Our semiconductor wet benches circulate hot acids, bases and pure water between baths and filters, where metal and electric motors are unwelcome. We need an air-driven double-bellows pump for these benches, 300 a year.

1. With 5 bar air it delivers at least 30 L/min into an open bath, and 20 L/min against 2 bar.
2. It runs on clean, dry, unoiled air of 2 to 5 bar. There is no electricity at the pump.
3. It stalls without harm against a shut outlet, and restarts by itself.
4. It primes itself from dry, standing 1 m above the tank.
5. It handles HF, HCl, H2SO4, NH4OH, H2O2 and pure water at 10 to 90 °C.
6. There is no metal anywhere in the pump, and no rubber in contact with the liquid.
7. Pure water must sweep through every liquid room, so that the pump can be rinsed before it is opened.
8. The pressure housing holds 7.5 bar for three minutes.
9. It fits a space 270 mm wide, 320 mm from front to back and 240 mm high, with fittings but without tubes. One person lifts it in: 12 kg at most.
10. It stands on a flat plate in an exhausted cabinet, held from below by four M8 screws. They are on a rectangle 50 mm across by 110 mm front to back, and reach 20 mm into the pump.
11. Suction and discharge connect at the front, to flared PFA tube of 19.05 mm outside and 15.8 mm inside, with 1-20 UNEF nuts. Air comes from above in PFA tube of 6.35 by 4 mm.
12. It runs day and night. Our workshop must be able to change the wearing parts and use the pump again.

## Design

**What the space and the flow ask for**

I start with the bellows, because they set the width. If a stroke displaces about 0.2 L, 30 L/min takes some 150 strokes a minute, a rate that air can shift. I choose folds of 144 mm outside and 112 mm inside. Their mean diameter of 128 mm gives 12,870 mm²; less the 32 mm rod, 12,060 mm² works on the liquid. Over a 16 mm stroke that is 0.193 L.

Two bellows side by side need heads of 204 mm next to each other, 408 mm in all, which is more than any side of the space. So they lie on one horizontal axis, one each side of a centre wall. A slimmer bellows of 120 by 88 mm would need a 25 mm stroke for the same volume. At the same movement per fold that takes eleven folds instead of seven, and adds about 30 mm a side. The pump, 244 mm wide over its elbows, would grow to some 304 mm.

The liquid can run inside the bellows or outside. Inside, the heads would be wetted and have to be PTFE. Each holds about 1.1 L of material, so PTFE in place of polypropylene adds 1.4 kg a head and takes the pump from 10.9 to about 13.7 kg. I put the air inside and the liquid outside. Only the body, bellows, rod and its seal, check valves, plugs and liquid fittings are then wetted, all of PTFE or PFA, and the heads can be PP.

**One rod, two chambers**

A PFA rod joins the two pistons. Air lengthens one bellows towards the centre wall and drives its liquid out; the rod pushes the other piston outwards, so its chamber draws liquid in. Without the rod only the spring of the folds would pull on a dry suction line, and that fades towards mid-stroke.

The rod runs through a PTFE bush screwed into the centre wall, with a 1 mm lip at each end that its chamber's pressure closes. A leak there passes only from one chamber to the other.

Each chamber has one vertical bore in the centre wall, with its inlet ball below and its outlet ball above. A lower gallery feeds both bores and an upper one collects from them. The chamber fills mostly through a port at 68 mm height and empties mostly through one at 138 mm, so rinse water crosses it. The bores are up to 34 mm wide beside the chambers, and the 42 mm centre wall leaves 4 mm on each side. The balls are 19.05 mm, on seats with a 15 mm bore: at 30 L/min the liquid passes at 500 cm³/s / 177 mm² = 2.8 m/s. They lift 6.4 mm.

**Holding 10 kN without metal**

Air at 5 bar inside the 160 mm outer edge of the head's O-ring pushes with 20,100 mm² × 0.5 MPa = 10.1 kN. M8 screws in PEEK, at a lasting 20 MPa, carry about 730 N each, so a head would need fourteen. I thread the whole head instead, M180 x 3, onto a boss of the body. The neck behind that thread has 7,370 mm², so the air puts at most 1.4 MPa on it, besides what tightening the head adds.

PTFE creeps, so I don't want liquid seals that live on screw tension. Each static joint between liquid and room in the body has a tongue 2.5 mm wide pressed into a 2.4 mm groove, and seals on its flanks. This serves the bellows flanges, plugs and port adapters. An FKM O-ring behind each bellows flange seals the air and keeps the flange down; it meets no liquid as long as the bellows is whole.

**Reversing without electricity**

A mechanical trip in the centre wall would sit between two acid chambers. I keep the reversing valve outside, where it can be changed with the liquid side closed. On top, its 50 mm thickness would make the pump 264 mm high, so it goes behind the body.

Each bellows carries a PEEK stem with a knob, inside a sliding canister. The canister shuts a 5 mm air hole in the head. In the last 1.6 mm of the stroke the knob catches the canister's cap and lifts it off. Air then runs down a shift line and throws the valve's spool.

The spool shifts up to 200 times a minute in dry air, which is hard on rubber rings. I use a ground alumina spool in an alumina sleeve, with 0.02 mm of play. A 14 mm spool of PP would outgrow that play within about 12 K. The sleeve floats on O-rings in a PP block, which may grow away from it. A 0.8 mm hole leads air from the spool's fed side to its end, so that it is pushed on once past the centre, and held against its stop. A 2 mm choke in the supply lets one bellows empty before the other reaches full pressure, which spares the folds.

**Making 300 a year**

PTFE cannot be injection moulded. The body is milled and bored from a sintered billet, with straight passages drilled from outside. Its 70 mm width leaves 10 mm outside the centres of the bench screws. Bellows, rod, seats, cages, plugs and adapters are turned. Heads are turned from PP bar, the valve block and elbows are milled, and the ceramics are cut green, fired and ground. The air nut, at 2,400 a year, is worth a mould. Balls, O-rings, porous discs, tube and plastic screws are bought.

**Order of assembly**

Inlet seats, balls and cages go in from above, then the outlet set, plugs and adapters. The rod seal and rod follow, then a bellows into each end of the rod, tightened against each other with pin spanners. Next come the O-rings, the shifters and the heads. The valve is built on the bench and held by two PEEK screws. Its upper elbow swings over the supply port, so the supply nipple goes in after it. The heads' elbows and the air lines come last; each nut is slid on before its tube is flared.

**Check against the brief**

1. Flow: to be tested. I estimate 35 to 39 L/min free and 23 L/min against 2 bar, at 5 bar air.
2. Air and power: no electricity and no oil, met. Running over the whole 2 to 5 bar is to be tested.
3. Stall and restart: to be tested, also with the spool stopped halfway.
4. Priming: to be tested. Sulphuric acid 1 m down needs 0.18 bar; I estimate 0.35 bar of dry suction.
5. Liquids: the wetted materials suit them. Temperature is missed: above 40 °C I limit the air to 4 bar, which is still more than the hot folds may bear if the shift fails. Hot running is to be tested. The stronger folds asked for below must lift that limit, and the test must show that the heads and their threads hold 5 bar at 90 °C too.
6. No metal, no wetted rubber: met. Every piece is of plastic, alumina or FKM, and the FKM rings are all on the air side.
7. Rinsing: missed at the top of each chamber; the rest is to be tested. Flow crosses each chamber, but the inlet balls keep the chambers from draining, and 35 mm above the high port can hold gas. Water doesn't sweep such a pocket, so each chamber needs a passage from its top to below its outlet ball; its path has to be worked out, and a test must show that the flow draws the gas down it.
8. Housing at 7.5 bar: to be tested, with that pressure on both sides of the folds, as they may give way at 5.2 bar on one. That puts about 2 MPa on the neck, besides what tightening adds.
9. Size and mass: 244 by 283 by 214 mm and 10.9 kg are within the limits, but both have to be checked again with the stronger folds.
10. Mounting: met, with four M8 threads on 50 by 110 mm, for 24 mm of screw where 20 mm is asked.
11. Connections: met, with 1-20 UNEF flare fittings for 19.05 by 15.8 mm tube at the front, and a 1/2-20 UNF one for 6.35 by 4 mm air tube facing up.
12. Wearing parts: access is met, with checks from above, bellows from the sides and the valve from behind. The inlet seats are pressed in and leave a puller only a 0.5 mm edge to catch, so a way to draw them has to be worked out. Life is to be tested, and so is whether the tongues seal again once opened.

The bellows are the weak spot. I estimate that their fold roots yield locally at full air, so their life needs a long test. If the shift fails with the outlet open, the folds may give way at about 5.2 bar cold, and at only 2.1 bar at 100 °C. The folds must be thickened to hold 5 bar at 90 °C with a margin, and without yielding at their roots; their number and stroke then have to be worked out anew, and the flow with them. This may use up all of the 26 mm left in the width and of the 1.1 kg left in the mass. A split bellows blows liquid out of the mufflers, and there is no leak sensor; the exhausted cabinet is essential. Tubes in place of the mufflers, and from the valve's two bleed holes, must lead to a catch pot vented into the cabinet's exhaust, where a fibre-optic leak sensor shuts off the air; the flow has to be tested with them. Flare nuts need tightening again after the first hot run. Each head's drive port is marked out with the head home on its own boss, so heads don't swap freely.

The model that follows doesn't have these changes yet. The folds, the caught exhaust and the rinsing passage all hold up the pump's release, so please put no acid through it before then.

design.py (build123d, millimetres) builds the pieces and their assembly, and ends with product, the parts list, where each made piece names the folder of its shop programs. Its other words: bodies: what moves as one, the first standing still; joins: how the copies of a body hold; joints: a tree, each at 0 in the pose drawn; stops: copies that meet at the end of a range; followers: pushed along until they touch; springs: their two ends; order: each copy with the way it comes from, and how far; show: about six seconds of the product at work; pushed: stays until it is moved on; yearly: how many are made in a year; spec: the ratings, loads, sizes and flows of such a product. Part 1 of 2:

FILE: design.py
"""Air-driven double-bellows chemical pump."""
from collections import namedtuple
from math import copysign, radians, sin, sqrt, tan

from build123d import *


Thread = namedtuple("Thread", "d pitch")
M5, M6, M8, M12, M24 = Thread(5, 0.8), Thread(6, 1), Thread(8, 1.25), Thread(12, 1), Thread(24, 1.5)
M33, M36, M38, M180 = Thread(33, 2), Thread(36, 2), Thread(38, 1.5), Thread(180, 3)
PLAY, EDGE = 0.3, 0.5
SQUEEZE = 0.04  # a side: of a flare on its nose, of what is pressed into a bore, and of the blanking ball

# Every joint between the liquid and the room is a tongue in a narrower groove: its flanks seal, and need no preload
TONGUE_W, TONGUE_H, TONGUE_EDGE, GROOVE_W = 2.5, 3, 0.3, 2.4
TONGUE_D = 43.5  # under the plugs and adapters

# Air ports: G1/4 to ISO 228, sealed in the bore by an O-ring in the thread's relief
G14, AIR_STUD, AIRWAY_D = Thread(13.16, 1.337), 12, 5
SEAL_ID, SEAL_CORD, GLAND_D, GLAND_DEPTH = 11, 2, 14.2, 4.5
BACKUP_D, BACKUP_L = 14, 1.5  # a land behind the ring
LEAD_IN = 60  # the cone that leads an O-ring into its bore
TAPER, STAND_OFF = 1 / 16, 1  # elbows: R1/4 in Rp1/4 to ISO 7, with PTFE tape; the taper is tight wherever they are aimed

# Flare fittings for PFA tube: 3/4 inch with a 1-20 UNEF nut, 1/4 inch with a 1/2-20 UNF nut
Flare = namedtuple("Flare", "od bore thread thread_l nose_l nut_l")
LIQUID = Flare(19.05, 15.8, Thread(25.4, 1.27), 11, 7, 22)
AIR = Flare(6.35, 4, Thread(12.7, 1.27), 10, 7.5, 20)
NOSE_LAND = 0.3
Grip = namedtuple("Grip", "d flutes flute_d flute_circle")
FLARE_GRIP, AIR_GRIP, SUPPLY_GRIP = Grip(40, 8, 10, 45), Grip(19, 8, 3, 20), Grip(19, 6, 6, 21.8)
NUT_GAP, NUT_BAND = 1.5, 4
NUT_DRAFT, NUT_BLEND = 1, 1.2  # on the moulded air nut

# Body
BODY_W, BODY_L, BODY_H, BODY_EDGE = 70, 182, 214, 1.5
INLET_Z, AXIS_Z, OUTLET_Z = 28, 110, 168
CHECK_Y = 46, -38  # the rear bore serves the right chamber, the front one the left
WALL_X, CHAMBER_D = 21, 146
THREAD_X, PILOT_D, NECK_W, NECK_R = 59.5, 176.8, 4.5, 2  # the bosses, which the heads screw on and back to their ends
GALLERY_D, RISER_D = 17, 16
PORT_D, PORT_Z = 20, (68, 138)  # a chamber fills low, beside its inlet ball, and empties under its outlet ball
CHECK_D, POCKET_L = 30.5, 10  # a check bore, and the pockets at its steps
LOWER_D, LOWER_Z, UPPER_D, UPPER_Z = 25, 48, 33.6, 152
MOUNT_X, MOUNT_Y, MOUNT_DEPTH = 50, 110, 24  # four M8 bench screws
GALLERY_L = BODY_L / 2 + CHECK_Y[0] + GALLERY_D / 2

# Heads
HEAD_D, RIM_X, HEAD_X = 204, 38, 102
HEAD_CHAMFER, RIM_CHAMFER, DRIVE_R = 5, 2, 50
HEAD_THREAD_X, FLOOR_X, HEAD_FILLET = 62.5, 86, 5  # a head is home when its rim meets the body
STEP_D, STEP_X, FILLER_D, FILLER_X, SHIFT_SEAT_X = 132, 80.5, 105, 65, 85
DRIVE_AIRWAY_R = 47

# Rod and bellows at mid-stroke, from the wet face of the piston that closes a bellows: 0.2 litres a stroke, some 200 strokes a minute
STROKE, ROD_D, ROD_PLAY = 16, 32, 0.1
RIM_T, PISTON_T, CROWN_D, CROWN_Z, CROWN_R = 9.7, 12, 60, 25, 4  # the crown stiffens the piston over the rod
SPANNER_D, SPANNER_DEPTH, SPANNER_CIRCLE = 8, 10, 42  # two holes in the crown for a pin spanner
BELLOWS_OD, BELLOWS_ID, FLANGE_D = 144, 112, 170
FOLDS, LEAF, WEB = 7, 1.3, 2
GAP, INNER_GAP, INNER_R = 1.5, 2.2, 0.5  # outer gaps have full-round roots; a gap closes by 1.2 at most
RING_ID, RING_CORD, RING_W, RING_H = 152, 4, 5.4, 2.6  # this O-ring seals the air and keeps the flange on its seat
HUB_L, RECESS_D, RECESS_Z = 22, 17.5, 14  # the canister dips into the piston
FOLD, PISTON_X, INNER_Z = 2 * LEAF + GAP + INNER_GAP, WALL_X + STROKE / 2, RIM_T + GAP + LEAF
FOLDS_Z, BELLOWS_L = RIM_T + (FOLDS - 1) * FOLD + GAP, FLOOR_X - PLAY - PISTON_X
FLANGE_Z, RING_R = FOLDS_Z + TONGUE_H, RING_ID / 2 + RING_CORD
BOSS_X = PISTON_X + FLANGE_Z

# Rod seal: a bush that is screwed into the centre wall; each chamber's pressure closes a lip on the rod
BUSH_D, BUSH_X, BUSH_THREAD_X = 39, 15, -3
BUSH_FLANGE_D, BUSH_SEAT_X, NOTCHES, NOTCH_D = 46, 12, 4, 4
LIP_T, LIP_X = 1, 20

# Shifters: the shift piston's knob lifts the canister off its seat in the last of the stroke
CAN_D, CAN_AF, CAN_FLOOR, CAN_LIFT, CAN_CHAMFER = 16, 15, 3, 1.6, 0.5
LAND_D, LAND_H = 8, 0.5
CAP_D, CAP_AF, CAP_T, CAP_STUD, CAP_BORE = 15, 13, 2, 6, 7.7
STEM_D, STEM_STUD = 7, 12
SLOT, SLOT_DEPTH = 2, 2.5  # a pin through the canister lies in the knob's slot to screw the shifter in or out
KNOB_D, KNOB_T, KNOB_ROOM = 10, 4, 1
CAN_L = CAN_FLOOR + KNOB_ROOM + KNOB_T + STROKE - CAN_LIFT + CAP_STUD
STEM_L = SHIFT_SEAT_X - CAN_FLOOR - KNOB_ROOM - STROKE / 2 - PISTON_X - RECESS_Z

# Check valves and their plugs
BALL_D, SEAT_BORE, SEAT_T, SEAT_CONE, SEAT_ANGLE = 19.05, 15, 7, 2, 30
CAGE_D, CAGE_BORE, CAGE_DEPTH, CAGE_RING = 23, 20, 20, 3
WINDOW_D, WINDOW_Z = 12, 10
PLUG_D, PLUG_TURN, PLUG_EDGE = 50, 73, 0.7
PINS, PIN_D, PIN_CIRCLE = 4, 3.5, 35
PLUG_T, PLUG_STUD, PIN_DEPTH = 9, 18, 4
SEAT_LIP = SEAT_BORE / 2 + SEAT_CONE * tan(radians(SEAT_ANGLE))
BALL_Z = SEAT_T + BALL_D / 2 / sin(radians(SEAT_ANGLE)) - SEAT_LIP / tan(radians(SEAT_ANGLE))
BALL_LIFT = SEAT_T + CAGE_DEPTH - BALL_Z - BALL_D / 2
INLET_CAGE_L = UPPER_Z - LOWER_Z - SEAT_T - PLAY  # seats and cages are pressed into their pockets; what stands over them only traps them
OUTLET_CAGE_L = BODY_H - PLUG_T - PLUG_STUD - UPPER_Z - SEAT_T - PLAY

# Liquid ports
ADAPTER_D, ADAPTER_L, ADAPTER_CHAMFER = 52, 27, 2
ADAPTER_AF, ADAPTER_FLAT, ADAPTER_TURN = 48, 16, 45
SPIGOT_D = 48
DISCHARGE_L = 56

# Shuttle valve, heights from the pump's axis
VALVE_W, VALVE_T, VALVE_H, VALVE_EDGE = 74, 50, 114, 1
SPOOL_Y, DRIVE_Y, PORT_PITCH = 122, 126, 11
SUPPLY_X, SUPPLY_Y, SUPPLY_L = 24, 114, 73
CHOKE_D, CHOKE_L = 2, 3  # in the supply: one bellows empties before the other is at full pressure
END_D, END_T = 31, 6
END_AF, END_STUD = 28, 13
JET_D, DISH_D = 1.2, 10  # the jet slows and cushions the spool, the dish spreads the air over its end
FEED_D, FEED_Y, BLEED_D, BLEED_Z = 6, 116, 1, 42
SPOOL_D, SPOOL_PLAY, THROW = 14, 0.02, 10  # it runs dry and without rings, and falls to its lower end when the air is off
WAIST_D, MID_LAND, END_LAND = 8, 4, 20
LATCH_D, LATCH_Z, LATCH_BORE = 0.8, 17, 2.5  # air from the fed waist reaches that end of the spool and holds it over
SLEEVE_D, BAND_D, BAND_W, HOLES, HOLE_D = 22, 18, 5, 4, 4  # each port is a band with holes all round: no side load
SLEEVE_PLAY = 0.05  # the sleeve floats on an O-ring each side of every port, as the warm block grows away from it
SLEEVE_RING_ID, SLEEVE_CORD, SLEEVE_GROOVE_D, SLEEVE_GROOVE_W = 19.5, 1.5, 19.6, 2
UNDERCUT_D, UNDERCUT_W, RAMP = 22.8, 5.2, 1  # at each port of the block, so that the O-rings pass its edge
SCREW_X, SCREW_Z, SCREW_HOLE, SINK_D, SINK = 22, 45, 6.6, 11, 7
SCREW_L, SCREW_HEAD, SCREW_KEY, SOCKET_DEPTH = 60, 10, 5, 3.3  # ISO 4762 M6
BLANK_L, BLANK_KEY, BLANK_BALL = 16, 4, 6.35  # ISO 4026 M8 presses a ball on the end of the feed passage
SPOOL_L, SLEEVE_L = VALVE_H - 2 * END_STUD - THROW, VALVE_H - 2 * (END_STUD + EDGE)
PORT_HEIGHTS = [k * PORT_PITCH for k in range(-2, 3)]
SLEEVE_RINGS = [Pos(0, 0, (k + 0.5) * PORT_PITCH) for k in range(-3, 3)]
VALVE_BACK = BODY_L / 2 + VALVE_T
FEED_L = VALVE_W / 2 + SUPPLY_X + 1
BLANK_SEAT = BLANK_L + (BLANK_BALL + sqrt(BLANK_BALL ** 2 - AIRWAY_D ** 2)) / 2 - SQUEEZE

# Mufflers, air fittings and air lines
MUFFLER_D, MUFFLER_BASE, MUFFLER_L = 39, 6, 26
MUFFLER_STUD, MUFFLER_END, PLENUM_D = 12, 3, 24
POROUS_D, POROUS_T, POROUS_SEAT = 30, 3, 18.5
VENTS, VENT_D, VENT_CIRCLE = 8, 3, 18
MUFFLER_NOSE, MUFFLER_TIP = MUFFLER_BASE + MUFFLER_STUD, MUFFLER_BASE + POROUS_SEAT - POROUS_T
ELBOW_W, ELBOW_T, ELBOW_L, ELBOW_EDGE = 22, 19, 34, 4
COLLAR_D, COLLAR_AF, SHORT_COLLAR, LONG_COLLAR = 18, 16, 4, 12
HEX_AF, HEX_Z = 13, 1.5  # a short collar takes a socket, as no spanner can swing beside it
LINE_STRAIGHT, DRIVE_BOW, SHIFT_BOW = 6, (32, 28), (36, 42)

UP = (Align.CENTER, Align.CENTER, Align.MIN)
DOWN = (Align.CENTER, Align.CENTER, Align.MAX)
RIGHT, FRONT, BACK, OVER = Rot(0, 90, 0), Rot(90, 0, 0), Rot(-90, 0, 0), Rot(0, 180, 0)

# The air side of the right half, from the pump's centre; the left half is the same, turned over
CENTRE = Pos(0, 0, AXIS_Z)
HALVES = [Location(), OVER]
HEAD_PORTS = [Pos(0, 0, HEAD_X), Pos(-DRIVE_R, 0, HEAD_X)]
HEAD_AIRWAYS = [Pos(0, 0, HEAD_X), Pos(-DRIVE_AIRWAY_R, 0, HEAD_X)]
DRIVE_PORT = Pos(VALVE_W / 2, DRIVE_Y, PORT_PITCH) * RIGHT
EXHAUST_PORT = Pos(VALVE_W / 2, SPOOL_Y, -2 * PORT_PITCH) * RIGHT
PILOT_PORT = Pos(0, SPOOL_Y, -VALVE_H / 2) * OVER
SUPPLY_PORT = Pos(SUPPLY_X, SUPPLY_Y, VALVE_H / 2)
FEED_PORT = OVER * Pos(VALVE_W / 2, FEED_Y, 0) * RIGHT
BLEED_PORT = Pos(0, VALVE_BACK, BLEED_Z) * BACK
SCREW_SEAT = Pos(SCREW_X, VALVE_BACK - SINK, -SCREW_Z) * BACK
ELBOW_PORT = Pos(0, ELBOW_L, ELBOW_T / 2) * BACK
ELBOWS = [p * Pos(0, 0, STAND_OFF) for p in (*(RIGHT * p for p in HEAD_PORTS), PILOT_PORT * Pos(0, 0, END_T) * Rot(0, 0, 90))]
COLLARS = [*(e * ELBOW_PORT * Pos(0, 0, SHORT_COLLAR) for e in ELBOWS), DRIVE_PORT * Pos(0, 0, LONG_COLLAR)]
AIR_PORTS = [*(e * ELBOW_PORT for e in ELBOWS), DRIVE_PORT, EXHAUST_PORT]
HEAD_SHIFT, HEAD_DRIVE, VALVE_SHIFT, VALVE_DRIVE = COLLARS

# Places in the body
CHECKS = [Pos(0, y, 0) for y in CHECK_Y]
PLUG_SEATS = [c * Pos(0, 0, BODY_H - PLUG_T) for c in CHECKS]
CHAMBER_PORTS = [c * Pos(0, 0, z) * h * RIGHT * Pos(0, 0, WALL_X) for c, h in zip(CHECKS, HALVES) for z in PORT_Z]
FLANGE_SEATS = [CENTRE * h * RIGHT * Pos(0, 0, BOSS_X) * OVER for h in HALVES]
LIQUID_PORTS = [Pos(0, -BODY_L / 2, z) * FRONT for z in (OUTLET_Z, INLET_Z)]
ADAPTER_SEATS = [p * Pos(0, 0, -TONGUE_H) for p in LIQUID_PORTS]
MOUNTS = [p * OVER for p in GridLocations(MOUNT_X, MOUNT_Y, 2, 2)]
VALVE_MOUNTS = [CENTRE * h * Pos(SCREW_X, BODY_L / 2, -SCREW_Z) * BACK for h in HALVES]
SCREW_DEPTH = SCREW_L - VALVE_T + SINK


def core(thread):
    """The tap drill."""
    return round(thread.d - thread.pitch, 1)


def relief(thread):
    """Width and depth of the groove in which an outside thread ends."""
    return min(round(2 * thread.pitch), NECK_W), round(0.8 * thread.pitch, 1)


def depths(thread, length):
    """How deep a hole is tapped and drilled for a stud of that length."""
    spare = round(1.5 * thread.pitch + 0.1, 1)
    return length + spare, length + 2 * spare


def stud(thread, tip, shoulder=0):
    """Outline (radius, z) of an outside thread, from its chamfered tip to its relief."""
    (width, depth), r, way = relief(thread), thread.d / 2, 1 if shoulder > tip else -1
    neck = shoulder - way * width
    return [(r - depth, tip), (r, tip + way * depth), (r, neck), (r - depth, neck), (r - depth, shoulder)]


def drum(d, z0, z1, edge=EDGE):
    """Outline of a cylinder whose edge at z1 is broken."""
    return [(d / 2, z0), (d / 2, z1 - copysign(edge, z1 - z0)), (d / 2 - edge, z1)]


def nose(flare, z):
    """Outline of a flare fitting's thread and nose, on a collar that ends at z."""
    root, r, tip = z + flare.thread_l, flare.od / 2, flare.bore / 2 + NOSE_LAND
    cone = root + flare.nose_l
    return stud(flare.thread, root, z)[::-1] + [(r, root), (r, cone), (tip, cone + r - tip)]


def flare_cone(flare, r):
    """The point at radius r of the cone that the nut presses on, from the fitting's collar."""
    return r, flare.thread_l + flare.nose_l + 0.7 * (flare.od - flare.bore) + flare.od / 2 - r


def nut_room(flare):
    """Outline inside a flare nut, from the end of its thread to the tube's hole."""
    r, hole = core(flare.thread) / 2, (flare.od + PLAY) / 2
    return [(r, flare.thread_l + 2), flare_cone(flare, r), flare_cone(flare, hole), (hole, NUT_GAP + flare.nut_l)]


def mirrored(half):
    return [(r, -z) for r, z in half[::-1]] + half


def section(outline, bore=0):
    """The half section between an outline and a bore, to be revolved."""
    with BuildSketch(Plane.XZ) as sketch:
        Polygon((bore / 2, outline[0][1]), *outline, (bore / 2, outline[-1][1]), align=None)
    return sketch.sketch


def tongue(d):
    """Outline of a ring-shaped tongue of outside diameter d."""
    r1, r0, top = d / 2, d / 2 - TONGUE_W, TONGUE_H - TONGUE_EDGE
    return [(r1, 0), (r1, top), (r1 - TONGUE_EDGE, TONGUE_H), (r0 + TONGUE_EDGE, TONGUE_H), (r0, top), (r0, 0)]


def groove(d):
    """Outline of the groove that goes over that tongue."""
    r0 = d / 2 - (TONGUE_W + GROOVE_W) / 2
    return [(r0 + GROOVE_W, 0), (r0 + GROOVE_W, TONGUE_H + PLAY), (r0, TONGUE_H + PLAY), (r0, 0)]


def hoop(outline):
    with BuildPart() as part:
        with BuildSketch(Plane.XZ):
            Polygon(*outline, align=None)
        revolve()
    return part.part


def drill(d, depth):
    Cylinder(d / 2, depth, align=DOWN, mode=Mode.SUBTRACT)


def tap(thread, length):
    tapped, drilled = depths(thread, length)
    drill(core(thread), drilled)
    drill(thread.d, tapped)


def ring_bore(d, depth):
    CounterSinkHole(d / 2, d / 2 + EDGE, depth, LEAD_IN)


def air_port():
    tap(G14, AIR_STUD)
    ring_bore(GLAND_D, GLAND_DEPTH)


def flats(across, z0, z1):
    with Locations((across, 0, z0), (-across, 0, z0)):
        Box(across, 2 * across, z1 - z0, align=UP, mode=Mode.SUBTRACT)


PORT_STUD = [*stud(G14, -AIR_STUD, -BACKUP_L), (BACKUP_D / 2, -BACKUP_L), (BACKUP_D / 2, 0)]
BOSS = [(HEAD_D / 2, BODY_W / 2), (HEAD_D / 2, RIM_X), *drum(M180.d, RIM_X, THREAD_X, (M180.d - PILOT_D) / 2),
        *drum(PILOT_D, THREAD_X, BOSS_X)[1:]]
CHAMBER = [(CHAMBER_D / 2, WALL_X), (CHAMBER_D / 2, BOSS_X)]
BUSH_ROOM = [(BUSH_D / 2, BUSH_THREAD_X - 1), (BUSH_D / 2, BUSH_SEAT_X),
             ((BUSH_FLANGE_D + PLAY) / 2, BUSH_SEAT_X), ((BUSH_FLANGE_D + PLAY) / 2, WALL_X)]


def make_body():
    with BuildPart() as body:
        Box(BODY_W, BODY_L, BODY_H, align=UP)
        fillet(body.edges().group_by(Axis.Z)[-1], BODY_EDGE)
        axis = Axis(CENTRE.position, (1, 0, 0))
        revolve(CENTRE * RIGHT * section(mirrored(BOSS)), axis)
        Box(2 * HEAD_X, BODY_L, BODY_H, align=UP, mode=Mode.INTERSECT)
        with BuildSketch(Plane(CENTRE)):  # the threads end in round-cornered reliefs
            width, depth = relief(M180)
            with Locations(*((s * (RIM_X + width / 2), M180.d / 2 - depth) for s in (1, -1))):
                RectangleRounded(width, width, NECK_R, align=(Align.CENTER, Align.MIN))
        revolve(axis=axis, mode=Mode.SUBTRACT)
        for room in (mirrored([(M38.d / 2, WALL_X), *CHAMBER]), BUSH_ROOM):
            revolve(CENTRE * RIGHT * section(room), axis, mode=Mode.SUBTRACT)
        with Locations(*(c * Pos(0, 0, BODY_H) for c in CHECKS)):
            CounterSinkHole(PLUG_D / 2, PLUG_D / 2 + PLUG_EDGE, PLUG_T, 90)
            drill(core(M36), BODY_H - UPPER_Z - POCKET_L)
            drill(UPPER_D, BODY_H - UPPER_Z)
            drill(CHECK_D, BODY_H - LOWER_Z - POCKET_L)
            drill(LOWER_D, BODY_H - LOWER_Z)
            drill(RISER_D, BODY_H - INLET_Z)
        with Locations(*CHAMBER_PORTS):
            drill(PORT_D, WALL_X)
        with Locations(*LIQUID_PORTS):
            drill(GALLERY_D, GALLERY_L)
            drill(SPIGOT_D, TONGUE_H)
        with Locations(*ADAPTER_SEATS, *PLUG_SEATS):
            tap(M36, PLUG_STUD)
            add(hoop(tongue(TONGUE_D)))
        with Locations(*FLANGE_SEATS):
            add(hoop(groove(FLANGE_D)), mode=Mode.SUBTRACT)
        with Locations(*VALVE_MOUNTS):
            tap(M6, SCREW_DEPTH)
        with Locations(*MOUNTS):
            tap(M8, MOUNT_DEPTH)
    return body.part


HEAD = [(HEAD_D / 2 - RIM_CHAMFER, RIM_X), *drum(HEAD_D, RIM_X + RIM_CHAMFER, HEAD_X, HEAD_CHAMFER)]
HEAD_ROOM = [(M180.d / 2, RIM_X), (M180.d / 2, HEAD_THREAD_X), (core(M180) / 2, HEAD_THREAD_X), (core(M180) / 2, FLOOR_X),
             (STEP_D / 2, FLOOR_X), (STEP_D / 2, STEP_X), (FILLER_D / 2, STEP_X), (FILLER_D / 2, FILLER_X)]


def make_head():
    with BuildPart() as head:
        revolve(section(HEAD))
        revolve(section(HEAD_ROOM), mode=Mode.SUBTRACT)  # its middle fills the bellows, so that little air is wasted
        circles = head.edges().filter_by(GeomType.CIRCLE).group_by(Axis.Z)
        fillet([*circles[-3], circles[-4].sort_by(SortBy.RADIUS)[0]], HEAD_FILLET)
        with Locations(Pos(0, 0, FILLER_X) * OVER):
            ring_bore(CAN_D, SHIFT_SEAT_X - FILLER_X)
        with Locations(*HEAD_PORTS):  # the drive port is marked out with the head screwed home on its own boss
            tap(G14, AIR_STUD - STAND_OFF)
        with Locations(*HEAD_AIRWAYS):
            drill(AIRWAY_D, HEAD_X - FILLER_X)
    return head.part


BELLOWS = [*stud(M24, -HUB_L), (BELLOWS_OD / 2, 0), (BELLOWS_OD / 2, FLANGE_Z), *drum(FLANGE_D, FLANGE_Z, BELLOWS_L)]
MOUTH_Z = FOLDS_Z + LEAF + INNER_GAP / 2
BELLOWS_ROOM = [(RECESS_D / 2, RECESS_Z), (RECESS_D / 2, CROWN_Z), (CROWN_D / 2, CROWN_Z), (CROWN_D / 2, PISTON_T), (BELLOWS_ID / 2, PISTON_T),
                (BELLOWS_ID / 2, MOUTH_Z), (BELLOWS_OD / 2 - WEB, MOUTH_Z), (BELLOWS_OD / 2 - WEB, BELLOWS_L)]
SPANNER_HOLES = [Pos(0, 0, CROWN_Z) * p for p in PolarLocations(SPANNER_CIRCLE / 2, 2)]


def make_bellows():
    with BuildPart() as bellows:
        revolve(section(BELLOWS))
        revolve(section(BELLOWS_ROOM), mode=Mode.SUBTRACT)
        fillet(bellows.edges().filter_by(GeomType.CIRCLE).group_by(Axis.Z).group(PISTON_T).sort_by(SortBy.RADIUS)[0], CROWN_R)
        with BuildSketch(Plane.XZ):
            with Locations(*((BELLOWS_ID / 2 + WEB, RIM_T + k * FOLD) for k in range(FOLDS))):
                SlotOverall((BELLOWS_OD - BELLOWS_ID) / 2, GAP, align=Align.MIN)
            with Locations(*((BELLOWS_ID / 2 - WEB, INNER_Z + k * FOLD) for k in range(FOLDS))):
                RectangleRounded((BELLOWS_OD - BELLOWS_ID) / 2, INNER_GAP, INNER_R, align=Align.MIN)
            with Locations((RING_R, BELLOWS_L)):
                Rectangle(RING_W, RING_H, align=Align.MAX)
        revolve(mode=Mode.SUBTRACT)
        with Locations(Pos(0, 0, FLANGE_Z) * OVER):  # gripped by its tongue, neither bellows can turn, so the rod stays screwed on
            add(hoop(tongue(FLANGE_D)))
        with Locations((0, 0, RECESS_Z)):
            tap(M5, STEM_STUD)
        with Locations(*SPANNER_HOLES):
            drill(SPANNER_D, SPANNER_DEPTH)
    return bellows.part


LIP_R = ROD_D / 2 + LIP_T
ROD_SEAL = [(LIP_R, -LIP_X), (LIP_R, -BUSH_X), *stud(M38, -BUSH_X, BUSH_THREAD_X),
            *drum(BUSH_D + 2 * SQUEEZE, BUSH_SEAT_X, BUSH_THREAD_X, EDGE / 2)[::-1], *drum(BUSH_FLANGE_D, BUSH_SEAT_X, BUSH_X), (LIP_R, BUSH_X), (LIP_R, LIP_X)]
ROD_SEAL_BORE = mirrored([((ROD_D + ROD_PLAY) / 2, BUSH_X), (ROD_D / 2 - SQUEEZE, LIP_X - 2 * LIP_T), (ROD_D / 2 - SQUEEZE, LIP_X)])


def make_rod_seal():
    with BuildPart() as seal:
        revolve(section(ROD_SEAL))
        revolve(section(ROD_SEAL_BORE), mode=Mode.SUBTRACT)
        with Locations((0, 0, BUSH_X)), PolarLocations(BUSH_FLANGE_D / 2, NOTCHES):
            drill(NOTCH_D, BUSH_X - BUSH_SEAT_X)
    return seal.part


ROD = mirrored(drum(ROD_D, 0, PISTON_X)[1:])


def make_rod():
    with BuildPart() as rod:
        revolve(section(ROD))
        with Locations(*(h * Pos(0, 0, PISTON_X) for h in HALVES)):
            tap(M24, HUB_L)
    return rod.part


SHIFT_PISTON = [*stud(M5, -STEM_STUD), (STEM_D / 2, 0), (STEM_D / 2, STEM_L - KNOB_T), *drum(KNOB_D, STEM_L - KNOB_T, STEM_L)]


def make_shift_piston():
    with BuildPart() as piston:
        revolve(section(SHIFT_PISTON))
        with Locations((0, 0, STEM_L)):
            Box(KNOB_D, SLOT, SLOT_DEPTH, align=DOWN, mode=Mode.SUBTRACT)
    return piston.part


CAN_R = (CAN_D - PLAY / 2) / 2
CANISTER = [(LAND_D / 2, 0), (LAND_D / 2, LAND_H), (CAN_R - CAN_CHAMFER, LAND_H), *drum(2 * CAN_R, LAND_H + CAN_CHAMFER, CAN_L)]
PIN_HOLE = Pos(CAN_AF / 2, 0, CAN_FLOOR + SLOT_DEPTH / 2) * RIGHT


def make_canister():
    with BuildPart() as canister:
        revolve(section(CANISTER))
        flats(CAN_AF, 0, CAN_L)  # the shift air passes along these; they are so narrow that its flow seats the canister
        with Locations((0, 0, CAN_L)):
            drill(core(M12), CAN_L - CAN_FLOOR)
            tap(M12, CAP_STUD)
        with Locations(PIN_HOLE):
            drill(SLOT, CAN_AF)
    return canister.part


CANISTER_CAP = stud(M12, -CAP_STUD) + drum(CAP_D, 0, CAP_T)


def make_canister_cap():
    with BuildPart() as cap:
        revolve(section(CANISTER_CAP, CAP_BORE))
        flats(CAP_AF, 0, CAP_T)
    return cap.part


SEAT_ROOM = [(SEAT_BORE / 2, 0), (SEAT_BORE / 2, SEAT_T - SEAT_CONE), (SEAT_LIP, SEAT_T)]


def seat_outline(pocket):
    return drum(pocket + 2 * SQUEEZE, SEAT_T, 0)[::-1]


def make_seat(pocket):
    with BuildPart() as seat:
        revolve(section(seat_outline(pocket)))
        revolve(section(SEAT_ROOM), mode=Mode.SUBTRACT)
    return seat.part


def make_inlet_seat():
    return make_seat(LOWER_D)


def make_outlet_seat():
    return make_seat(UPPER_D)


def cage_foot(pocket):
    return [*drum(pocket + 2 * SQUEEZE, CAGE_RING, 0)[::-1], (CAGE_D / 2, CAGE_RING)]


def ball_room(place):
    """A pocket for the ball with four windows, from a cage's end."""
    with Locations(place * OVER):
        drill(CAGE_BORE, CAGE_DEPTH)
    with Locations(*(place * Pos(0, 0, WINDOW_Z) * way for way in (RIGHT, FRONT))):
        Cylinder(WINDOW_D / 2, UPPER_D, mode=Mode.SUBTRACT)


INLET_CAGE = [*cage_foot(LOWER_D), *((r, INLET_CAGE_L - z) for r, z in cage_foot(CHECK_D - PLAY)[::-1])]
OUTLET_CAGE = [*cage_foot(UPPER_D), *drum(CAGE_D, CAGE_RING, OUTLET_CAGE_L)[1:]]


def make_inlet_cage():
    with BuildPart() as cage:  # the upper pocket leads to the outlet seat
        revolve(section(INLET_CAGE))
        ball_room(Location())
        ball_room(Pos(0, 0, INLET_CAGE_L) * OVER)
    return cage.part


def make_outlet_cage():
    with BuildPart() as cage:
        revolve(section(OUTLET_CAGE))
        ball_room(Location())
    return cage.part


PLUG = stud(M36, -PLUG_STUD) + drum(PLUG_D - PLAY, 0, PLUG_T, PLUG_EDGE)


def make_plug():
    with BuildPart() as plug:
        revolve(section(PLUG))
        add(hoop(groove(TONGUE_D)), mode=Mode.SUBTRACT)
        with Locations((0, 0, PLUG_T)), PolarLocations(PIN_CIRCLE / 2, PINS):
            drill(PIN_D, PIN_DEPTH)
    return plug.part


ADAPTER = [*stud(M36, -TONGUE_H - PLUG_STUD, -TONGUE_H), ((SPIGOT_D - PLAY) / 2, -TONGUE_H), ((SPIGOT_D - PLAY) / 2, 0),
           *drum(ADAPTER_D, 0, ADAPTER_L, ADAPTER_CHAMFER), *nose(LIQUID, ADAPTER_L)]


def make_adapter():
    with BuildPart() as adapter:
        revolve(section(ADAPTER, LIQUID.bore))
        flats(ADAPTER_AF, 0, ADAPTER_FLAT)
        with Locations((0, 0, -TONGUE_H)):
            add(hoop(groove(TONGUE_D)), mode=Mode.SUBTRACT)
    return adapter.part


def nut_outline(flare, grip, draft=0):
    foot, *top = drum(grip.d, NUT_GAP, NUT_GAP + flare.nut_l)
    return [foot, *((r - flare.nut_l * tan(radians(draft)), z) for r, z in top)]


def make_nut(flare, grip, draft=0, blend=0):
    with BuildPart() as flute:
        with BuildSketch(Plane.XY.offset(NUT_GAP + NUT_BAND)):
            Circle(grip.flute_d / 2)
        extrude(amount=flare.nut_l, taper=-draft)
        if blend:
            fillet(flute.edges().sort_by(Axis.Z)[0], blend)
    with BuildPart() as nut:
        revolve(section(nut_outline(flare, grip, draft)))
        room, r = nut_room(flare), flare.thread.d / 2
        revolve(section([(r, NUT_GAP), (r, room[0][1]), *room]), mode=Mode.SUBTRACT)
        with PolarLocations(grip.flute_circle / 2, grip.flutes):
            add(flute.part, mode=Mode.SUBTRACT)
    return nut.part


def make_flare_nut():
    return make_nut(LIQUID, FLARE_GRIP)


def make_supply_nut():
    return make_nut(AIR, SUPPLY_GRIP)


def make_air_nut():
    return make_nut(AIR, AIR_GRIP, NUT_DRAFT, NUT_BLEND)


BORE_FOOT = depths(M24, END_STUD)[1] - VALVE_H / 2
UNDERCUT = mirrored([(UNDERCUT_D / 2, UNDERCUT_W / 2), (SLEEVE_D / 2, UNDERCUT_W / 2 + RAMP)])
SLEEVE_ROOM = [(core(M24) / 2, BORE_FOOT), (SLEEVE_D / 2, BORE_FOOT + RAMP), *((r, port + z) for port in PORT_HEIGHTS for r, z in UNDERCUT)]


def make_valve_body():
    with BuildPart() as valve:
        with Locations((0, VALVE_BACK - VALVE_T / 2, 0)):
            Box(VALVE_W, VALVE_T, VALVE_H)
        chamfer(valve.edges().group_by(Axis.Y)[-1], VALVE_EDGE)
        with Locations(PILOT_PORT * Rot(0, 0, 90)):
            drill(SLEEVE_D, VALVE_H)
        revolve(Pos(0, SPOOL_Y, 0) * section(SLEEVE_ROOM), Axis((0, SPOOL_Y, 0), (0, 0, 1)), mode=Mode.SUBTRACT)
        for half in HALVES:
            with Locations(half * PILOT_PORT):
                tap(M24, END_STUD)
            with Locations(half * DRIVE_PORT, half * EXHAUST_PORT):
                air_port()
                drill(AIRWAY_D, VALVE_W / 2)
            with Locations(half * BLEED_PORT):  # vents the pilot room
                drill(BLEED_D, VALVE_BACK - SPOOL_Y)
            with Locations(half * SCREW_SEAT * Pos(0, 0, SINK)):
                drill(SINK_D, SINK)
                drill(SCREW_HOLE, VALVE_T)
        with Locations(SUPPLY_PORT):
            air_port()
            drill(FEED_D, VALVE_H / 2 + FEED_D / 2)
        with Locations(FEED_PORT):  # joins the supply to the middle of the spool
            tap(M8, BLANK_L)
            drill(core(M8), BLANK_SEAT)
            drill(AIRWAY_D, FEED_L)
    return valve.part


def waist(d, width):
    return hoop(mirrored([(d, width / 2), (d / 2, width / 2)]))


def make_sleeve(stock=0):
    with BuildPart() as sleeve:
        revolve(section(mirrored(drum(SLEEVE_D - SLEEVE_PLAY + 2 * stock, 0, SLEEVE_L / 2, EDGE + stock)[1:]), SPOOL_D - 2 * stock))
        with Locations(*((0, 0, z) for z in PORT_HEIGHTS)):
            add(waist(BAND_D, BAND_W), mode=Mode.SUBTRACT)
            with PolarLocations(SLEEVE_D / 2, HOLES), Locations(RIGHT):
                drill(HOLE_D, SLEEVE_D / 2)
        with Locations(*SLEEVE_RINGS):
            add(waist(SLEEVE_GROOVE_D + 2 * stock, SLEEVE_GROOVE_W), mode=Mode.SUBTRACT)
    return sleeve.part


def make_spool(stock=0):
    with BuildPart() as spool:
        revolve(section(mirrored(drum(SPOOL_D - SPOOL_PLAY + 2 * stock, 0, SPOOL_L / 2, EDGE + stock)[1:])))
        with Locations(*HALVES):
            with Locations((0, 0, (END_LAND + MID_LAND / 2) / 2)):
                add(waist(WAIST_D, END_LAND - MID_LAND / 2), mode=Mode.SUBTRACT)
            with Locations((0, 0, SPOOL_L / 2)):
                drill(LATCH_BORE, SPOOL_L / 2 - LATCH_Z + 1)
            with Locations(Pos(WAIST_D / 2, 0, LATCH_Z) * RIGHT):
                drill(LATCH_D, WAIST_D / 2)
    return spool.part


END_PLUG = stud(M24, -END_STUD) + drum(END_D, 0, END_T)


def make_end_plug():
    with BuildPart() as plug:
        revolve(section(END_PLUG, JET_D))
        flats(END_AF, 0, END_T)
        with Locations((0, 0, END_T)):
            tap(G14, AIR_STUD)
        with Locations(Pos(0, 0, -END_STUD) * OVER):
            drill(DISH_D, EDGE)
    return plug.part


MUFFLER_FOOT = [*PORT_STUD, *drum(MUFFLER_D, 0, MUFFLER_BASE), *stud(M33, MUFFLER_NOSE, MUFFLER_BASE)[::-1],
                *drum(POROUS_D - 1, MUFFLER_NOSE, MUFFLER_TIP)]
MUFFLER_CUP = drum(MUFFLER_D, 0, MUFFLER_L, 2 * EDGE)


def make_muffler_base():
    with BuildPart() as base:
        revolve(section(MUFFLER_FOOT, AIRWAY_D))
        with Locations((0, 0, MUFFLER_TIP)):
            drill(PLENUM_D, MUFFLER_TIP - MUFFLER_BASE)
    return base.part


def make_muffler_cup():
    with BuildPart() as cup:
        revolve(section(MUFFLER_CUP))
        with Locations(OVER):
            drill(PLENUM_D, MUFFLER_L - MUFFLER_END)
            drill(core(M33), POROUS_SEAT)
            tap(M33, MUFFLER_STUD)
        with Locations((0, 0, MUFFLER_L)), PolarLocations(VENT_CIRCLE / 2, VENTS):
            drill(VENT_D, MUFFLER_END)
    return cup.part


ELBOW_STUD = stud(G14, -AIR_STUD)


def make_elbow():
    with BuildPart() as elbow:
        with BuildSketch():
            Circle(ELBOW_W / 2)
            Rectangle(ELBOW_W, ELBOW_L, align=(Align.CENTER, Align.MIN))
        extrude(amount=ELBOW_T)
        fillet(elbow.edges().group_by(Axis.Z)[-1].sort_by(Axis.Y)[:-1], ELBOW_EDGE)
        revolve(section(ELBOW_STUD))
        with Locations(Pos(0, 0, -AIR_STUD) * OVER):
            drill(AIRWAY_D, AIR_STUD + ELBOW_T / 2 + AIRWAY_D / 2)
        with Locations(ELBOW_PORT):
            air_port()
            drill(AIR.bore, ELBOW_L)
    return elbow.part


def nipple_outline(collar):
    return PORT_STUD + drum(COLLAR_D, 0, collar) + nose(AIR, collar)


def make_elbow_nipple():
    with BuildPart() as nipple:
        revolve(section(nipple_outline(SHORT_COLLAR), AIR.bore))
        with BuildSketch(Plane.XY.offset(HEX_Z)):
            Circle(COLLAR_D / 2)
            RegularPolygon(HEX_AF / 2, 6, major_radius=False, mode=Mode.SUBTRACT)
        extrude(amount=SHORT_COLLAR, mode=Mode.SUBTRACT)
    return nipple.part


def make_valve_nipple():
    with BuildPart() as nipple:
        revolve(section(nipple_outline(LONG_COLLAR), AIR.bore))
        flats(COLLAR_AF, 0, LONG_COLLAR)
    return nipple.part


def make_supply_nipple():
    with BuildPart() as nipple:
        add(make_elbow_nipple())
        revolve(section([(AIR.bore / 2, -AIR_STUD), (AIR.bore / 2, CHOKE_L - AIR_STUD)], CHOKE_D))
    return nipple.part


def make_tube(flare, length):
    """A tube with its end flared over the nose, from the fitting's collar."""
    r, wall = flare.od / 2, (flare.od - flare.bore) / 2
    mouth, cone = flare.thread_l + 1, flare.thread_l + flare.nose_l
    with BuildPart() as tube:
        revolve(section([(r + wall, mouth), flare_cone(flare, r + wall), flare_cone(flare, r), (r, cone + length)]))
        bell = [(r - SQUEEZE, mouth), (r - SQUEEZE, cone + SQUEEZE)]
        revolve(section([*bell, (r - wall, cone + wall), (r - wall, cone + length)]), mode=Mode.SUBTRACT)
    return tube.part


def make_line(start, end, bow):
    """An air line between two fittings' collars."""
    clear = AIR.thread_l + AIR.nose_l + LINE_STRAIGHT
    a, b = start * Pos(0, 0, clear), end * Pos(0, 0, clear)
    flared = make_tube(AIR, LINE_STRAIGHT)
    with BuildPart() as line:
        with BuildLine():
            Bezier(*(p.position for p in (a, a * Pos(0, 0, bow[0]), b * Pos(0, 0, bow[1]), b)))
        with BuildSketch(Plane(a)):
            Circle(AIR.od / 2)
            Circle(AIR.bore / 2, mode=Mode.SUBTRACT)
        sweep()
        with Locations(start, end):
            add(flared)
    return line.part


def make_ball(d):
    with BuildPart() as ball:
        Sphere(d / 2)
    return ball.part


def make_ring(bore, cord):
    with BuildPart() as ring:
        Torus((bore + cord) / 2, cord / 2)
    return ring.part


def make_porous_disc():
    with BuildPart() as disc:
        Cylinder(POROUS_D / 2, POROUS_T, align=UP)
    return disc.part


def make_screw():
    with BuildPart() as screw:
        Cylinder(M6.d / 2, SCREW_L, align=DOWN)
        Cylinder(SCREW_HEAD / 2, M6.d, align=UP)
        with BuildSketch(Plane.XY.offset(M6.d)):
            RegularPolygon(SCREW_KEY / 2, 6, major_radius=False)
        extrude(amount=-SOCKET_DEPTH, mode=Mode.SUBTRACT)
    return screw.part


def make_blanking_screw():
    with BuildPart() as screw:
        Cylinder(M8.d / 2, BLANK_L, align=DOWN)
        with BuildSketch():
            RegularPolygon(BLANK_KEY / 2, 6, major_radius=False)
        extrude(amount=-SOCKET_DEPTH, mode=Mode.SUBTRACT)
    return screw.part


def both(*places):
    """Those places in the right half of the pump, then in the left."""
    return [CENTRE * half * place for half in HALVES for place in places]

if __name__ == "__main__":
    head, bellows, shift_piston = make_head(), make_bellows(), make_shift_piston()
    canister, cap, ball, plug = make_canister(), make_canister_cap(), make_ball(BALL_D), make_plug()
    inlet_seat, outlet_seat = make_inlet_seat(), make_outlet_seat()
    inlet_cage, outlet_cage = make_inlet_cage(), make_outlet_cage()
    adapter, flare_nut, air_nut, elbow = make_adapter(), make_flare_nut(), make_air_nut(), make_elbow()
    end_plug, screw = make_end_plug(), make_screw()
    ring, seal, sleeve_seal = make_ring(RING_ID, RING_CORD), make_ring(SEAL_ID, SEAL_CORD), make_ring(SLEEVE_RING_ID, SLEEVE_CORD)
    muffler_base, muffler_cup, disc = make_muffler_base(), make_muffler_cup(), make_porous_disc()
    elbow_nipple, valve_nipple = make_elbow_nipple(), make_valve_nipple()
    drive_line, shift_line = make_line(VALVE_DRIVE, HEAD_DRIVE, DRIVE_BOW), make_line(VALVE_SHIFT, HEAD_SHIFT, SHIFT_BOW)
    shift_seat = RIGHT * Pos(0, 0, SHIFT_SEAT_X) * OVER
    supply = CENTRE * SUPPLY_PORT * Pos(0, 0, SHORT_COLLAR)
    assembly = Compound(children=[
        Location() * make_body(),  # Body-1
        *[p * head for p in both(RIGHT)],  # Head
        *[p * bellows for p in both(RIGHT * Pos(0, 0, PISTON_X))],  # Bellows
        CENTRE * RIGHT * make_rod(),  # Rod-1
        CENTRE * RIGHT * make_rod_seal(),  # Rod seal-1
        *[p * ring for p in both(RIGHT * Pos(0, 0, FLOOR_X - (RING_H + PLAY) / 2))],  # Head seal
        *[p * shift_piston for p in both(RIGHT * Pos(0, 0, PISTON_X + RECESS_Z))],  # Shift piston
        *[p * canister for p in both(shift_seat)],  # Canister
        *[p * cap for p in both(shift_seat * Pos(0, 0, CAN_L))],  # Canister cap
        *[c * Pos(0, 0, LOWER_Z) * inlet_seat for c in CHECKS],  # Inlet seat
        *[c * Pos(0, 0, UPPER_Z) * outlet_seat for c in CHECKS],  # Outlet seat
        *[c * Pos(0, 0, z + BALL_Z) * ball for z in (LOWER_Z, UPPER_Z) for c in CHECKS],  # Check ball
        *[c * Pos(0, 0, LOWER_Z + SEAT_T) * inlet_cage for c in CHECKS],  # Inlet cage
        *[c * Pos(0, 0, UPPER_Z + SEAT_T) * outlet_cage for c in CHECKS],  # Outlet cage
        *[p * Rot(0, 0, PLUG_TURN) * plug for p in PLUG_SEATS],  # Plug
        *[p * Rot(0, 0, ADAPTER_TURN) * adapter for p in LIQUID_PORTS],  # Adapter
        *[p * Pos(0, 0, ADAPTER_L) * Rot(0, 0, 180 / FLARE_GRIP.flutes) * flare_nut for p in LIQUID_PORTS],  # Flare nut
        LIQUID_PORTS[0] * Pos(0, 0, ADAPTER_L) * make_tube(LIQUID, DISCHARGE_L),  # Discharge tube-1
        CENTRE * make_valve_body(),  # Valve body-1
        CENTRE * Pos(0, SPOOL_Y, 0) * make_sleeve(),  # Sleeve-1
        *[CENTRE * Pos(0, SPOOL_Y, 0) * p * sleeve_seal for p in SLEEVE_RINGS],  # Sleeve seal
        CENTRE * Pos(0, SPOOL_Y, -THROW / 2) * make_spool(),  # Spool-1
        *[p * end_plug for p in both(PILOT_PORT * Rot(0, 0, 90))],  # End plug
        *[p * screw for p in both(SCREW_SEAT)],  # Valve screw
        CENTRE * FEED_PORT * Pos(0, 0, -BLANK_L - BLANK_BALL / 2) * make_ball(BLANK_BALL),  # Blanking ball-1
        CENTRE * FEED_PORT * make_blanking_screw(),  # Blanking screw-1
        *[p * muffler_base for p in both(EXHAUST_PORT)],  # Muffler base
        *[p * disc for p in both(EXHAUST_PORT * Pos(0, 0, MUFFLER_TIP))],  # Porous disc
        *[p * muffler_cup for p in both(EXHAUST_PORT * Pos(0, 0, MUFFLER_BASE))],  # Muffler cup
        *[p * elbow for p in both(*ELBOWS)],  # Elbow
        *[p * ELBOW_PORT * elbow_nipple for p in both(*ELBOWS)],  # Elbow nipple
        *[p * valve_nipple for p in both(DRIVE_PORT)],  # Valve nipple
        *[p * Pos(0, 0, -(BACKUP_L + GLAND_DEPTH) / 2) * seal for p in (*both(*AIR_PORTS), CENTRE * SUPPLY_PORT)],  # Port seal
        *[p * air_nut for p in both(*COLLARS)],  # Air nut
        *[p * drive_line for p in both(Location())],  # Drive tube
        *[p * shift_line for p in both(Location())],  # Shift tube
        CENTRE * SUPPLY_PORT * make_supply_nipple(),  # Supply nipple-1
        supply * make_supply_nut(),  # Supply nut-1
        supply * make_tube(AIR, SUPPLY_L),  # Supply tube-1
    ])


def male(thread, z0, z1=0, place=Location()):
    start, end = (list((place * Pos(0, 0, z)).position) for z in (z0, z1))
    return {"male": True, "d": thread.d, "pitch": thread.pitch, "from": start, "to": end}


def female(thread, length, *places):
    return [male(thread, 0, -depths(thread, length)[0], place) | {"male": False} for place in places]


def made(folder, material, *threads):
    finish = {"PP": "#1d1d21 plastic", "PEEK": "#b9a98c plastic", "ceramic Al2O3": "white ceramic"}.get(material, "#f4f2ee plastic")
    return {"folder": folder, "material": material, "finish": finish, "threads": list(threads)}


def nipple_threads(collar):
    return male(G14, -AIR_STUD, -BACKUP_L), male(AIR.thread, collar + AIR.thread_l, collar)


def tubing(flare, flexible=True):
    return {"bought": f"PFA tube {flare.od} x {flare.bore}", "material": "PFA", "finish": "#c9d0e0 clear plastic", "flexible": flexible}


def put(name, numbers, way, travel):
    return {"put": [f"{name}-{n}" for n in numbers], "from": way, "travel": travel}


def each_side(name, travel, way=(1, 0, 0), first=(1,), count=1):
    """A step in the right half and its like in the left, whose copies are numbered count higher."""
    x, y, z = way
    return [put(name, first, [x, y, z], travel), put(name, [n + count for n in first], [-x, y, -z], travel)]


def sealed(copy, seal, port):
    """A fitting gets its O-ring and is screwed into its port."""
    way = Plane(port).z_dir
    return [{"group": f"sealed {copy}", "steps": [{"put": [copy]}, put("Port seal", (seal,), -way, 15)]},
            {"put": [f"@sealed {copy}"], "from": way, "travel": 45}]


def fittings(name, right, left, k):
    """The fitting in the k-th air port of each half."""
    return sealed(f"{name}-{right}", k, AIR_PORTS[k - 1]) + sealed(f"{name}-{left}", k + len(AIR_PORTS), OVER * AIR_PORTS[k - 1])


def slide(name, at, axis, low, high):
    return {"name": name, "type": "slide", "on": "frame", "moves": name, "at": at, "axis": axis, "range": [low, high], "holds_by": "load"}


def stop(joint, at, *between):
    return {"joint": joint, "at": at, "between": between}


def checks(delivering, filling):
    return {f"{delivering} outlet": BALL_LIFT, f"{delivering} inlet": 0, f"{filling} inlet": BALL_LIFT, f"{filling} outlet": 0}


AIR_BAR, LIQUID_BAR = 5, 4.5
SIDES = [("right", 1, 1), ("left", 2, -1)]
BALLS = [(f"{side} {kind.lower()}", f"Check ball-{first + n}", f"{kind} seat-{n}", f"{kind} cage-{n}", [0, CHECK_Y[n - 1], z + BALL_Z])
         for kind, first, z in (("Inlet", 0, LOWER_Z), ("Outlet", 2, UPPER_Z)) for side, n, s in SIDES]
FLARES = [("Discharge tube-1", "Adapter-1"), ("Supply tube-1", "Supply nipple-1"), *(pair for n in (1, 2) for pair in (
    (f"Shift tube-{n}", f"Elbow nipple-{3 * n - 2}"), (f"Shift tube-{n}", f"Elbow nipple-{3 * n}"),
    (f"Drive tube-{n}", f"Elbow nipple-{3 * n - 1}"), (f"Drive tube-{n}", f"Valve nipple-{n}")))]
ABOVE, BELOW, AHEAD, BEHIND = (0, 0, 1), (0, 0, -1), (0, -1, 0), (0, 1, 0)
SUCTION, DISCHARGE = ([0, -BODY_L / 2 - ADAPTER_L - LIQUID.thread_l, z] for z in (INLET_Z, OUTLET_Z))
SUPPLY = [SUPPLY_X, SUPPLY_Y, AXIS_Z + VALVE_H / 2 + SUPPLY_L]

product = {
    "name": "Air-driven double-bellows chemical pump",
    "yearly": 300,
    "pieces": {
        "Body": made("body", "PTFE", *(male(M180, THREAD_X, RIM_X, p) for p in both(RIGHT)), *female(M36, PLUG_STUD, *ADAPTER_SEATS, *PLUG_SEATS),
                     male(M38, BUSH_THREAD_X - 1, -WALL_X, CENTRE * RIGHT) | {"male": False}),
        "Head": made("head", "PP", male(M180, RIM_X, HEAD_THREAD_X) | {"male": False}, *female(G14, AIR_STUD - STAND_OFF, *HEAD_PORTS)),
        "Bellows": made("bellows", "PTFE", male(M24, -HUB_L), *female(M5, STEM_STUD, Pos(0, 0, RECESS_Z))),
        "Rod": made("rod", "PFA", *female(M24, HUB_L, *(h * Pos(0, 0, PISTON_X) for h in HALVES))),
        "Rod seal": made("rod_seal", "PTFE", male(M38, -BUSH_X, BUSH_THREAD_X)),
        "Shift piston": made("shift_piston", "PEEK", male(M5, -STEM_STUD)),
        "Canister": made("canister", "PEEK", *female(M12, CAP_STUD, Pos(0, 0, CAN_L))),
        "Canister cap": made("canister_cap", "PEEK", male(M12, -CAP_STUD)),
        "Inlet seat": made("inlet_seat", "PTFE"),
        "Outlet seat": made("outlet_seat", "PTFE"),
        "Inlet cage": made("inlet_cage", "PTFE"),
        "Outlet cage": made("outlet_cage", "PTFE"),
        "Plug": made("plug", "PTFE", male(M36, -PLUG_STUD)),
        "Adapter": made("adapter", "PTFE", male(M36, -TONGUE_H - PLUG_STUD, -TONGUE_H), male(LIQUID.thread, ADAPTER_L + LIQUID.thread_l, ADAPTER_L)),
        "Flare nut": made("flare_nut", "PTFE", *female(LIQUID.thread, LIQUID.thread_l, OVER)),
        "Valve body": made("valve_body", "PP", *female(M24, END_STUD, *(h * PILOT_PORT for h in HALVES)),
                           *female(G14, AIR_STUD, SUPPLY_PORT, *(h * p for h in HALVES for p in (DRIVE_PORT, EXHAUST_PORT)))),
        "Sleeve": made("sleeve", "ceramic Al2O3"),
        "Spool": made("spool", "ceramic Al2O3"),
        "End plug": made("end_plug", "PTFE", male(M24, -END_STUD), *female(G14, AIR_STUD, Pos(0, 0, END_T))),
        "Muffler base": made("muffler_base", "PP", male(G14, -AIR_STUD, -BACKUP_L), male(M33, MUFFLER_NOSE, MUFFLER_BASE)),
        "Muffler cup": made("muffler_cup", "PP", *female(M33, MUFFLER_STUD, OVER)),
        "Elbow": made("elbow", "PP", male(G14, -AIR_STUD, -BACKUP_L), *female(G14, AIR_STUD, ELBOW_PORT)),
        "Elbow nipple": made("elbow_nipple", "PP", *nipple_threads(SHORT_COLLAR)),
        "Valve nipple": made("valve_nipple", "PP", *nipple_threads(LONG_COLLAR)),
        "Supply nipple": made("supply_nipple", "PVDF", *nipple_threads(SHORT_COLLAR)),
        "Air nut": made("air_nut", "PP", *female(AIR.thread, AIR.thread_l, OVER)),
        "Supply nut": made("supply_nut", "PVDF", *female(AIR.thread, AIR.thread_l, OVER)),
        "Check ball": {"bought": "ground PTFE ball 3/4 inch", "material": "PTFE", "finish": "white plastic"},
        "Blanking ball": {"bought": "ground PTFE ball 1/4 inch", "material": "PTFE", "finish": "white plastic"},
        "Head seal": {"bought": f"ORING {RING_ID}x{RING_CORD}", "material": "rubber FKM"},
        "Port seal": {"bought": f"ORING {SEAL_ID}x{SEAL_CORD}", "material": "rubber FKM"},
        "Sleeve seal": {"bought": f"ORING {SLEEVE_RING_ID}x{SLEEVE_CORD}", "material": "rubber FKM"},
        "Porous disc": {"bought": f"sintered porous PE filter disc {POROUS_D} x {POROUS_T}", "material": "HDPE", "finish": "white plastic"},
        "Valve screw": {"bought": f"ISO4762 M6x{SCREW_L}", "material": "PEEK", "finish": "#b9a98c plastic"},
        "Blanking screw": {"bought": f"ISO4026 M8x{BLANK_L}", "material": "PP", "finish": "black plastic"},
        # Tube is bought by the metre, and cut and flared hot at assembly
        "Discharge tube": tubing(LIQUID, flexible=False), "Drive tube": tubing(AIR), "Shift tube": tubing(AIR), "Supply tube": tubing(AIR),
    },
    "bodies": {
        "frame": ["Body-1"],
        "rod": ["Rod-1", "Bellows-1", "Bellows-2", "Shift piston-1", "Shift piston-2"],
        "spool": ["Spool-1"],
        **{f"{side} shift": [f"Canister-{n}", f"Canister cap-{n}"] for side, n, s in SIDES},
        **{name: [ball] for name, ball, *_ in BALLS},
    },
    "joins": [
        *([tube, fitting, "press"] for tube, fitting in FLARES),  # a flare is pushed on by hand, and its nut's cone holds and seals it
        *([f"Canister cap-{n}", f"Canister-{n}", "glue"] for n in (1, 2)),  # epoxy locks the thread that every stroke knocks on
        *([copy, "Body-1", "press"] for name, ball, *copies, at in BALLS for copy in copies),
        ["Rod seal-1", "Body-1", "press"],
    ],
    "joints": [
        slide("rod", [0, 0, AXIS_Z], [1, 0, 0], -STROKE / 2, STROKE / 2),
        slide("spool", [0, SPOOL_Y, AXIS_Z], ABOVE, 0, THROW),
        *(slide(f"{side} shift", [s * SHIFT_SEAT_X, 0, AXIS_Z], [-s, 0, 0], 0, STROKE / 2 + KNOB_ROOM) for side, n, s in SIDES),
        *(slide(name, at, ABOVE, 0, BALL_LIFT) for name, *_, at in BALLS),
    ],
    "stops": [
        *(stop("rod", -s * STROKE / 2, f"Bellows-{n}", "Body-1") for side, n, s in SIDES),
        stop("spool", 0, "Spool-1", "End plug-1"), stop("spool", THROW, "Spool-1", "End plug-2"),
        *(stop(f"{side} shift", 0, f"Canister-{n}", f"Head-{n}") for side, n, s in SIDES),
        *(stop(f"{side} shift", STROKE / 2 + KNOB_ROOM, f"Canister-{n}", f"Shift piston-{n}") for side, n, s in SIDES),
        *(stop(name, 0, ball, seat) for name, ball, seat, cage, at in BALLS),
        *(stop(name, BALL_LIFT, ball, cage) for name, ball, seat, cage, at in BALLS),
    ],
    # The knob pulls a canister off its seat and pushes it most of the way back; air closes it the rest
    "followers": [{"joint": f"{side} shift", "between": [f"Canister cap-{n}", f"Shift piston-{n}"], "pushed": True} for side, n, s in SIDES],
    # Only the folds of a bellows flex: its piston goes with the rod, and its flange stays clamped under the head
    "springs": [{"copy": f"Bellows-{n}", "from": ["frame", [s * FLOOR_X, 0, AXIS_Z]], "to": ["rod", [s * PISTON_X, 0, AXIS_Z]]} for side, n, s in SIDES],
